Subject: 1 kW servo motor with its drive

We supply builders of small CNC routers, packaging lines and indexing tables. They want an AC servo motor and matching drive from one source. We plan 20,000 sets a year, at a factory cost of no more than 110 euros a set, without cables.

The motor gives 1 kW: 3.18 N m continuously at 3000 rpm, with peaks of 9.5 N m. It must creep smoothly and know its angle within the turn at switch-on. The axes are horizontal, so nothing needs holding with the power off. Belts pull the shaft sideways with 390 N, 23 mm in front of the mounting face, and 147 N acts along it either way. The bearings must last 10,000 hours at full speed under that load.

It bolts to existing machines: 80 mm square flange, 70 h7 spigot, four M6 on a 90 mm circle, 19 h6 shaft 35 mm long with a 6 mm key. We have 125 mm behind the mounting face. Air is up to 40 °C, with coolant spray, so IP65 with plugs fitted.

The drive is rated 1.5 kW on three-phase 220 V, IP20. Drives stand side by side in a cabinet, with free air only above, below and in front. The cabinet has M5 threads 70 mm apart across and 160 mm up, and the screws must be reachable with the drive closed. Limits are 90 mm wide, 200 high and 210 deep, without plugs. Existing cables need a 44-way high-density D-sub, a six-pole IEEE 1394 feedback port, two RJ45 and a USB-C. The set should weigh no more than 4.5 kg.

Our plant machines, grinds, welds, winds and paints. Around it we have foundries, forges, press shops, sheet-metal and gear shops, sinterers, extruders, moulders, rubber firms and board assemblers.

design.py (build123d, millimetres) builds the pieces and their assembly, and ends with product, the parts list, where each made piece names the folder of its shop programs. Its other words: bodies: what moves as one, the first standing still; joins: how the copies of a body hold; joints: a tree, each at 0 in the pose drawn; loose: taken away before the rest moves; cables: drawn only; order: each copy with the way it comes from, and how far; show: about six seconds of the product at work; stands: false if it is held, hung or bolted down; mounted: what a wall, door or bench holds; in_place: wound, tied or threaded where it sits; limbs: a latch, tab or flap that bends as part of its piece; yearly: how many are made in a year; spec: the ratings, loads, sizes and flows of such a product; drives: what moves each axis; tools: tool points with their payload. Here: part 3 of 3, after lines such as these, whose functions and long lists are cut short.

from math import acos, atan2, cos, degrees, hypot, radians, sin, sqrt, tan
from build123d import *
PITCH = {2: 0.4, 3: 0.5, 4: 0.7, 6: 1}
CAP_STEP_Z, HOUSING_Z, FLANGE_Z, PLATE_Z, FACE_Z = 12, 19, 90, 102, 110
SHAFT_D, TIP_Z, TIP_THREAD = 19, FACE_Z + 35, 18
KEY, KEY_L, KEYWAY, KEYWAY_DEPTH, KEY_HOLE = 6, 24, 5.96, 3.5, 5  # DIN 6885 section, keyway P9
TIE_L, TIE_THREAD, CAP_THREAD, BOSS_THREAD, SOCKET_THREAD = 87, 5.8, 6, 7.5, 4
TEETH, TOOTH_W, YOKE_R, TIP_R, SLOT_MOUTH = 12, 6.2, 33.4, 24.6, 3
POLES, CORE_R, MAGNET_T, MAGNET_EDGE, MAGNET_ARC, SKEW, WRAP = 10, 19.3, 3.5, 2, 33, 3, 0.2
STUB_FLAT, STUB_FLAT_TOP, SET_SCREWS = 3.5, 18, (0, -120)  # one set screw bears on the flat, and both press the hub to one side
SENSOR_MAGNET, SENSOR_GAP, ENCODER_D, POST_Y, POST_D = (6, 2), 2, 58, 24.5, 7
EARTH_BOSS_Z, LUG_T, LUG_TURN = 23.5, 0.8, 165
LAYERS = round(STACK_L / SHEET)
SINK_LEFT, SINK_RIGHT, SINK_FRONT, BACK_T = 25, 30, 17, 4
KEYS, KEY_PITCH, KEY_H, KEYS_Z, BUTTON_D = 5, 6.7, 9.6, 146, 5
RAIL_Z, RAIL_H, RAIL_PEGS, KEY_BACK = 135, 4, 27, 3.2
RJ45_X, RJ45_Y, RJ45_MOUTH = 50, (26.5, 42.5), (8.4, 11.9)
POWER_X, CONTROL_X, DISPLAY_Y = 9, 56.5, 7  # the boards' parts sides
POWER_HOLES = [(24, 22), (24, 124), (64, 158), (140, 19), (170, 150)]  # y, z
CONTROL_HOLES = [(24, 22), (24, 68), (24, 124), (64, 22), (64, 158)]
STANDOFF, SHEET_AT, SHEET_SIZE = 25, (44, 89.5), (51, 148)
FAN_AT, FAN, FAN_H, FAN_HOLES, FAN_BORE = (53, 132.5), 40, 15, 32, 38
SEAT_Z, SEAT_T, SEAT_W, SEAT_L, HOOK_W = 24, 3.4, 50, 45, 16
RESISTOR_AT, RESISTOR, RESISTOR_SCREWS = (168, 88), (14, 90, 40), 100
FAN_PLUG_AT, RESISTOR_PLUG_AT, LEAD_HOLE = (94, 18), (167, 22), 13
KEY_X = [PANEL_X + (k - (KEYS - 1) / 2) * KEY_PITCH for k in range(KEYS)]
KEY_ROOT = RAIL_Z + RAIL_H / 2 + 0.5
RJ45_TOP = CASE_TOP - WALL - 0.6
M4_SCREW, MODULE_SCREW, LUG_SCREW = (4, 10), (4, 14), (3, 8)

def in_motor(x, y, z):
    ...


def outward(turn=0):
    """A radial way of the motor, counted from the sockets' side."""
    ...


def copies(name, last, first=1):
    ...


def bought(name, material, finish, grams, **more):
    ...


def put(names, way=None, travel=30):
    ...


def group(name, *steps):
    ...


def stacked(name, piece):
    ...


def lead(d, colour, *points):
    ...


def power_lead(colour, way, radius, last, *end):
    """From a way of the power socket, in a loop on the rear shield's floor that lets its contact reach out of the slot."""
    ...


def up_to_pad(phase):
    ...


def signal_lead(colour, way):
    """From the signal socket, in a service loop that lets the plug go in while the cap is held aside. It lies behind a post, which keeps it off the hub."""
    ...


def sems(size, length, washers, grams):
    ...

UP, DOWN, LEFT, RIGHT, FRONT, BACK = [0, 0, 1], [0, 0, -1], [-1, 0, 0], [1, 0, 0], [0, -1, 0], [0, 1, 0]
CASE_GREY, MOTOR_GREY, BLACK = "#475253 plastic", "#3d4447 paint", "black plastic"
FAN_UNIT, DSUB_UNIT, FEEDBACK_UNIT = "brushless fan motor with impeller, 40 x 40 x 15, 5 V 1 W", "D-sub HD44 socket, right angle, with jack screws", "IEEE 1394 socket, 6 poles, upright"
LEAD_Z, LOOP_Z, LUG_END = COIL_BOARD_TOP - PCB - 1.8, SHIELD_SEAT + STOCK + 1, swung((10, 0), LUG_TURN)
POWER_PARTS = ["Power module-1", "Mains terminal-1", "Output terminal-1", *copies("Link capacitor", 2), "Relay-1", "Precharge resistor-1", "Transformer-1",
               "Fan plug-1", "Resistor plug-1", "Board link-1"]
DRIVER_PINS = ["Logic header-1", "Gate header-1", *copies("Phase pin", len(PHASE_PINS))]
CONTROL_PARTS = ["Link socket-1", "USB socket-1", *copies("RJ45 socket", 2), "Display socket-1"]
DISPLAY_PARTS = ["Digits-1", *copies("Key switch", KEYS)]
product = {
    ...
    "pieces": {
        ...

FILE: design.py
        "Control port insert": bought(DSUB_UNIT, "PBT-GF30 V0", BLACK, 3),
        "Feedback port": bought(FEEDBACK_UNIT, "steel", "nickel", 3),
        "Feedback port insert": bought(FEEDBACK_UNIT, "PBT-GF30 V0", BLACK, 0.5),
        "USB socket": bought("USB-C socket, 16 poles", "stainless steel", "nickel", 0.7),
        "RJ45 socket": bought("RJ45 socket, right angle", "PBT-GF30 V0", BLACK, 3),
        "Dust cap": bought("RJ45 dust cap with pull tab", "silicone", "black rubber", 1),
        "Wait label": bought("self-adhesive warning label 13 x 60, live after switch-off, with the time to wait", "PC", "yellow plastic", 0.2),
        "Display socket": bought("pin socket 1 x 4, 2.54 mm, right angle", "PBT-GF30 V0", BLACK, 0.4),
        "Display header": bought("pin header 1 x 4, 2.54 mm", "PBT-GF30 V0", BLACK, 0.3),
        "Digits": bought("LED display, 5 digits, red, common anode", "epoxy", BLACK, 2),
        "Key switch": bought("tactile switch 4.7 x 3.5 x 3.5, 12 V 50 mA", "PA6", BLACK, 0.1),
        "Standoff": bought("hexagon standoff M3 x 25, male and female", "brass", "brass", 5, threads=[
            {"male": True, "d": 3, "pitch": PITCH[3], "from": [0, 0, 0], "to": [0, 0, -6]},
            {"male": False, "d": 3, "pitch": PITCH[3], "from": [0, 0, STANDOFF], "to": [0, 0, STANDOFF - 8]}]),
        # The motor's screws, all but the lug's, carry a locking patch, which on the socket screws also seals the thread; they are drawn bare
        "Tie screw": bought("long socket head through-screw M3 x 87, length to order, class 12.9", "steel", "blackened steel", 5.2, threads=[
            {"male": True, "d": 3, "pitch": PITCH[3], "from": [0, 0, 18 - TIE_L], "to": [0, 0, -TIE_L]}]),
        "Cap screw": {"bought": "ISO4762 M3x12", "finish": "blackened steel"},
        "Socket screw": {"bought": "ISO4762 M2x5", "finish": "blackened steel"},
        "Set screw": {"bought": "ISO4026 M3x4"},
        "Stator screw": {"bought": "ISO4026 M3x3"},
        "Dowel": {"bought": "ISO2338 2x6"},
        "Lug screw": sems(*LUG_SCREW, "toothed washer", 0.8),
        **{name: sems(*M4_SCREW, "spring and plain washers", 2.3) for name in ("Earth screw", "Resistor screw")},
        "Module screw": sems(*MODULE_SCREW, "spring and plain washers", 2.6),
        **{name: {"bought": "ISO7045 M3x8"} for name in ("Encoder screw", "Power board screw", "Control board screw", "Holder screw")},
        "Display screw": {"bought": "TAPPING 2.2x6.5"},
    },
    "bodies": {
        "frame": ["Heat sink-1", "Housing-1"],  # drive and motor case are separate units that both stand still
        "rotor": ["Shaft-1", "Shaft key-1", *copies("Rotor lamination", LAYERS), *copies("Magnet", 2 * POLES), "Magnet wrap-1", *copies("Balance ring", 2),
                  "Front bearing inner-1", "Rear bearing inner-1", "Shaft circlip-1", "Encoder hub-1", *copies("Set screw", 2), "Sensor magnet-1"],
        "impeller": ["Fan rotor-1"],
        **{f"cap {k}": [f"Dust cap-{k}"] for k in (1, 2)},
    },
    "joins": [
        # Both stacks are bonded by adhesive that the die dots on each sheet; the stator is shrunk in and keyed by its grub screw, the rotor pressed on
        *[[f"{piece}-{k}", f"{piece}-{k + 1}", "glue"] for piece in ("Stator lamination", "Rotor lamination") for k in range(1, LAYERS)],
        *[[copy, "Housing-1", "press"] for copy in copies("Stator lamination", LAYERS)],
        *[[copy, "Shaft-1", "press"] for copy in copies("Rotor lamination", LAYERS) + copies("Balance ring", 2)],
        *[[f"Coil-{k % TEETH + 1}", f"Tooth insulator-{k + 1}", "glue"] for k in range(2 * TEETH)],  # impregnating resin
        *[[f"Tooth insulator-{k + 1}", f"Stator lamination-{LAYERS if k < TEETH else 1}", "glue"] for k in range(2 * TEETH)],
        *[[copy, "Coil board-1", "solder"] for copy in copies("Coil", TEETH)],
        *[[f"Magnet-{k + 1}", copy, "glue"] for k in range(2 * POLES) for copy in (f"Balance ring-{k // POLES + 1}", "Magnet wrap-1")],
        *[[copy, "Shaft-1", "press"] for copy in ("Shaft key-1", "Front bearing inner-1", "Rear bearing inner-1")],
        ["Shaft seal-1", "Front flange-1", "press"],
        *[[copy, "Rear shield-1", "press"] for copy in copies("Dowel", 2)],
        ["Lead grommet-1", "Encoder cap-1", "press"],
        ["Sensor magnet-1", "Encoder hub-1", "glue"],
        ["Encoder plug-1", "Encoder board-1", "solder"],
        *[[copy, "Power board-1", "solder"] for copy in POWER_PARTS + ["Charge lamp-1"]],
        *[[copy, board, "solder"] for copy in DRIVER_PINS for board in ("Power board-1", "Driver board-1")],
        *[[copy, "Control board-1", "solder"] for copy in CONTROL_PARTS + ["Control port-1", "Feedback port-1"]],
        *[[copy, "Display board-1", "solder"] for copy in DISPLAY_PARTS + ["Display header-1"]],
        *[[copy, "Heat sink-1", "snap"] for copy in ("Right shell-1", "Left shell-1", "Fan case-1")],
        *[["Front cover-1", copy, "snap"] for copy in ("Right shell-1", "Left shell-1")],
        *[[copy, "Front cover-1", "glue"] for copy in ("Key strip-1", "Display window-1", "Wait label-1")],
        ["Hot label-1", "Housing-1", "glue"],
    ],
    "joints": [
        {"name": "shaft", "type": "hinge", "on": "frame", "moves": "rotor", "at": in_motor(0, 0, FACE_Z), "axis": UP},
        {"name": "fan", "type": "hinge", "on": "frame", "moves": "impeller", "at": [*FAN_AT, SEAT_Z - FAN_H / 2], "axis": UP},
        *[{"name": f"dust cap {k}", "type": "slide", "on": "frame", "moves": f"cap {k}", "at": [RJ45_X, y, RJ45_TOP], "axis": UP, "range": [0, 15], "loose": True}
          for k, y in enumerate(RJ45_Y, 1)],
    ],
    # Each key bends on its arm across 0.3 of play onto its switch; the switch's own 0.25 of travel is left out
    "limbs": [{"name": f"key {k}", "of": "Key strip-1", "box": [[x - KEY_PITCH / 2, -2, KEY_ROOT], [x + KEY_PITCH / 2, KEY_BACK + 1, KEYS_Z + KEY_H]],
               "at": [x, KEY_BACK, KEY_ROOT], "axis": LEFT, "range": [0, 2]} for k, x in enumerate(KEY_X, 1)],
    # 132 turns and 0.45 ohm a phase. With the magnets at 100 C, 6.2 A gives 3.2 N m; the teeth saturate, so 9.5 N m takes 19.5 A. 3000 rpm rated
    "drives": [
        {"joint": "shaft", "by": ["Stator lamination-20", "Magnet-1"], "rated": 3.18, "peak": 9.5, "speed": 18000, "brake": False},
        {"joint": "fan", "by": ["Fan frame-1", "Fan rotor-1"], "rated": 0.001, "peak": 0.002, "speed": 42000, "brake": False},
    ],
    "tools": [{"on": "Shaft-1", "at": in_motor(0, 0, TIP_Z), "payload_kg": 15}],
    # Rails
    #   mains    3 x 220 V, 6 A      R, S, T of the mains terminal, through three 20 A fuses; breaker and contactor are the cabinet's
    #   link     311 V, 5 A          the module's rectifier, through precharge resistor and relay into 2 x 680 uF
    #   control  220 V, 0.1 A        L1C, L2C, through two fusible resistors and a bridge into the flyback converter
    #   logic    5 V, 1.3 A          isolated flyback winding, held by a TL431: control and driver board (3.3 V on each), display, relay, fan, encoder
    #   gates    15 V, 60 mA         isolated converter on the driver board, on the link's minus: power module, live side of the optocouplers.
    #                                With control power off, the link's bleeder feeds the module, which then holds its gates off
    # Loads and inputs
    #   motor    6.2 A, 19.5 A peak  module (50 A, trips at 32 A crest), phase pins and output terminal (20 A); power socket (20 A), three leads of 1 mm2, coil board
    #   earth                        earth screws, PE pole and the ports' shells on the heat sink; power socket, earth lead, lug on the rear shield
    #   encoder  5 V, RS-485         feedback port; signal socket, four leads, encoder plug
    #   resistor 7.6 A in pulses     the module's chopper, resistor plug, two leads, pole D. The mains plug links D to P; the link comes out
    #                                for an outside resistor between P and C. There is no holding brake
    #   fan      5 V, 0.2 A          fan plug, two leads
    #   heat                         the module's own sensor trips the drive at 92 C; a thermistor on the encoder board watches the motor
    #   outputs  24 V, 50 mA         four Darlington optocouplers on the control port
    #   stop                         the enable input of the control port blocks the gate signals, and their optocouplers stay dark; the cabinet's contactor opens R, S, T
    "cables": [
        *[power_lead(colour, phase, radius, last, *up_to_pad(phase))
          for phase, colour, radius, last in (("U", "red", 31, 135), ("V", "white", 28, 165), ("W", "black", 25, 180))],
        power_lead("green", "earth", 22, 210, (in_motor(LUG_END[0], LUG_END[1] - POST_Y, EARTH_BOSS_Z + 1.7), outward(LUG_TURN + 180))),
        *[signal_lead(colour, way) for way, colour in enumerate(("red", "black", "blue", "yellow"))],
        *[lead(1.2, colour, ((FAN_AT[0] - 10 + shift, FAN_AT[1] - FAN / 2, FAN_PLUG_AT[1]), FRONT),
               ((SINK_RIGHT + 2, FAN_PLUG_AT[0] - shift, FAN_PLUG_AT[1]), LEFT), ((POWER_X + 9.8, FAN_PLUG_AT[0] - shift, FAN_PLUG_AT[1]), LEFT))
          for colour, shift in (("red", -1.25), ("black", 1.25))],
        *[lead(2, "white", ((SINK_RIGHT + 22, RESISTOR_PLUG_AT[0] + shift, RESISTOR_AT[1] - RESISTOR[1] / 2), DOWN),
               ((SINK_RIGHT + 4, RESISTOR_PLUG_AT[0] + shift, RESISTOR_PLUG_AT[1]), LEFT), ((POWER_X + 11, RESISTOR_PLUG_AT[0] + shift, RESISTOR_PLUG_AT[1]), LEFT))
          for shift in (-3, 3)],
    ],
    "order": [
        # Drive
        put("Heat sink-1"),
        group("driver", put("Driver board-1"), put(DRIVER_PINS, LEFT)),
        # Soldered in a jig that sets the module's height
        group("power stage", put("Power board-1"), *[put(copy, RIGHT) for copy in POWER_PARTS], put("@driver", RIGHT), put("Charge lamp-1", LEFT)),
        put("@power stage", LEFT, 70), put(copies("Module screw", 2), LEFT),  # on thermal paste, which is left out
        put(copies("Power board screw", len(POWER_HOLES)), LEFT), put("Capacitor holder-1", RIGHT, 60), put("Holder screw-1", RIGHT, 60),
        put(["Fan frame-1", "Fan rotor-1"], DOWN), put("Fan case-1", DOWN),
        put("Braking resistor-1", RIGHT, 60), put(copies("Resistor screw", 2), RIGHT, 60),
        put("Insulating sheet-1", RIGHT, 60), put(copies("Standoff", len(CONTROL_HOLES)), RIGHT, 60),
        group("controller", put("Control board-1"), *[put(copy, LEFT) for copy in CONTROL_PARTS],
              put(["Control port-1", "Control port insert-1"], LEFT), put(["Feedback port-1", "Feedback port insert-1"], LEFT)),
        put("@controller", RIGHT, 50), put(copies("Control board screw", len(CONTROL_HOLES)), RIGHT),
        put("Left shell-1", LEFT, 40), put("Right shell-1", RIGHT, 60),
        group("display", put("Display board-1"), put(DISPLAY_PARTS, FRONT), put("Display header-1", BACK)),
        group("front", put("Front cover-1"), put("Display window-1", FRONT), put("Wait label-1", FRONT), put("Key strip-1", BACK), put("@display", BACK), put(copies("Display screw", 2), BACK)),
        put("@front", FRONT, 40),
        put("Earth plate-1", FRONT), put(copies("Earth screw", 2), FRONT), put(copies("Dust cap", 2), UP),
        # Motor
        stacked("stator stack", "Stator lamination"),
        group("stator", put("@stator stack"), put(copies("Tooth insulator", TEETH), UP), put(copies("Tooth insulator", 2 * TEETH, TEETH + 1), DOWN),
              {"put": copies("Coil", TEETH), "in_place": "wound"}, put("Coil board-1", DOWN)),  # wound while the core lies open, then rolled up
        stacked("rotor stack", "Rotor lamination"),
        group("rotor", put("Shaft-1"), put("Balance ring-2", DOWN, 75), put("@rotor stack", DOWN, 75), put("Balance ring-1", DOWN),
              *[put(f"Magnet-{k + 1}", outward(360 / POLES * k + k // POLES * SKEW), 10) for k in range(2 * POLES)],
              {"put": ["Magnet wrap-1"], "in_place": "wound"}, put(["Rear bearing inner-1", "Rear bearing outer-1"], DOWN)),
        group("drive end", put("Front flange-1"), put(["Front bearing inner-1", "Front bearing outer-1"], DOWN), put("Bore circlip-1", DOWN),
              put("Front O-ring-1", DOWN), put("@rotor", DOWN, 70), put("Shaft circlip-1", UP, 50), put("Shaft seal-1", UP, 50), put("Shaft key-1", outward())),
        group("rear end", put("Rear shield-1"), put("Rear O-ring-1", UP), put("Cap O-ring-1", DOWN), put(copies("Dowel", 2), DOWN),
              put("Wave washer-1", UP), put("Earth lug-1", UP), put("Lug screw-1", UP)),
        group("hub", put("Encoder hub-1"), put("Sensor magnet-1", DOWN)),
        group("encoder", put("Encoder board-1"), put("Encoder plug-1", UP)),
        group("cap", put("Encoder cap-1"), put("Lead grommet-1", outward()), put("Signal gasket-1", outward()),
              put(["Signal socket-1", "Socket seal-1"], outward()), put(copies("Socket screw", 8, 5), outward())),
        group("motor", put("Housing-1"), put("@stator", UP, 75), put("Stator screw-1", outward()), put("@drive end", UP, 90),
              # While the rear is open the four leads are led out of the slot, and their contacts click into the socket
              put("Power gasket-1", outward()), put("Power socket-1", outward()), put(copies("Socket screw", 4), outward()),
              put("@rear end", DOWN), put(copies("Tie screw", 4), DOWN, 90),
              put("@hub", DOWN), *[put(f"Set screw-{k}", outward(turn), 45) for k, turn in enumerate(SET_SCREWS, 1)],
              put("@encoder", DOWN), put(copies("Encoder screw", 2), DOWN), put("@cap", DOWN), put(copies("Cap screw", 4), DOWN),
              put("Hot label-1", outward(-90))),
        put("@motor", UP, 180),
    ],
    "show": [
        {"move": {"shaft": 90, "fan": 720}, "seconds": 1},
        {"move": {"shaft": 270, "fan": 1440}, "seconds": 1},
        {"move": {"shaft": -90, "fan": 2520}, "seconds": 1.5},
        {"move": {"shaft": 1080, "fan": 4680}, "seconds": 3, "steady": True},
    ],
    "stands": False,
    "mounted": ["Heat sink-1", "Front flange-1"],  # to the cabinet's plate and to the machine
    "spec": {
        "grams": 4000,  # an estimate: 2.4 kg for a 1 kW motor of this frame, 1.6 kg for the drive
        "volts": 220, "watts": 1500, "ip": 20,  # the drive's ratings; the motor gives 1 kW and is sealed
        "mates": [["Front flange-1", "PCD 90"]],
        "loads": [{"joint": "shaft", "newton_metres": 9.5},
                  {"on": "Shaft-1", "newtons": 390, "way": BACK, "at": in_motor(0, 0, TIP_Z - KEY_L / 2)},
                  {"on": "Shaft-1", "newtons": 147, "way": DOWN, "at": in_motor(0, 0, TIP_Z)}],
    },
}
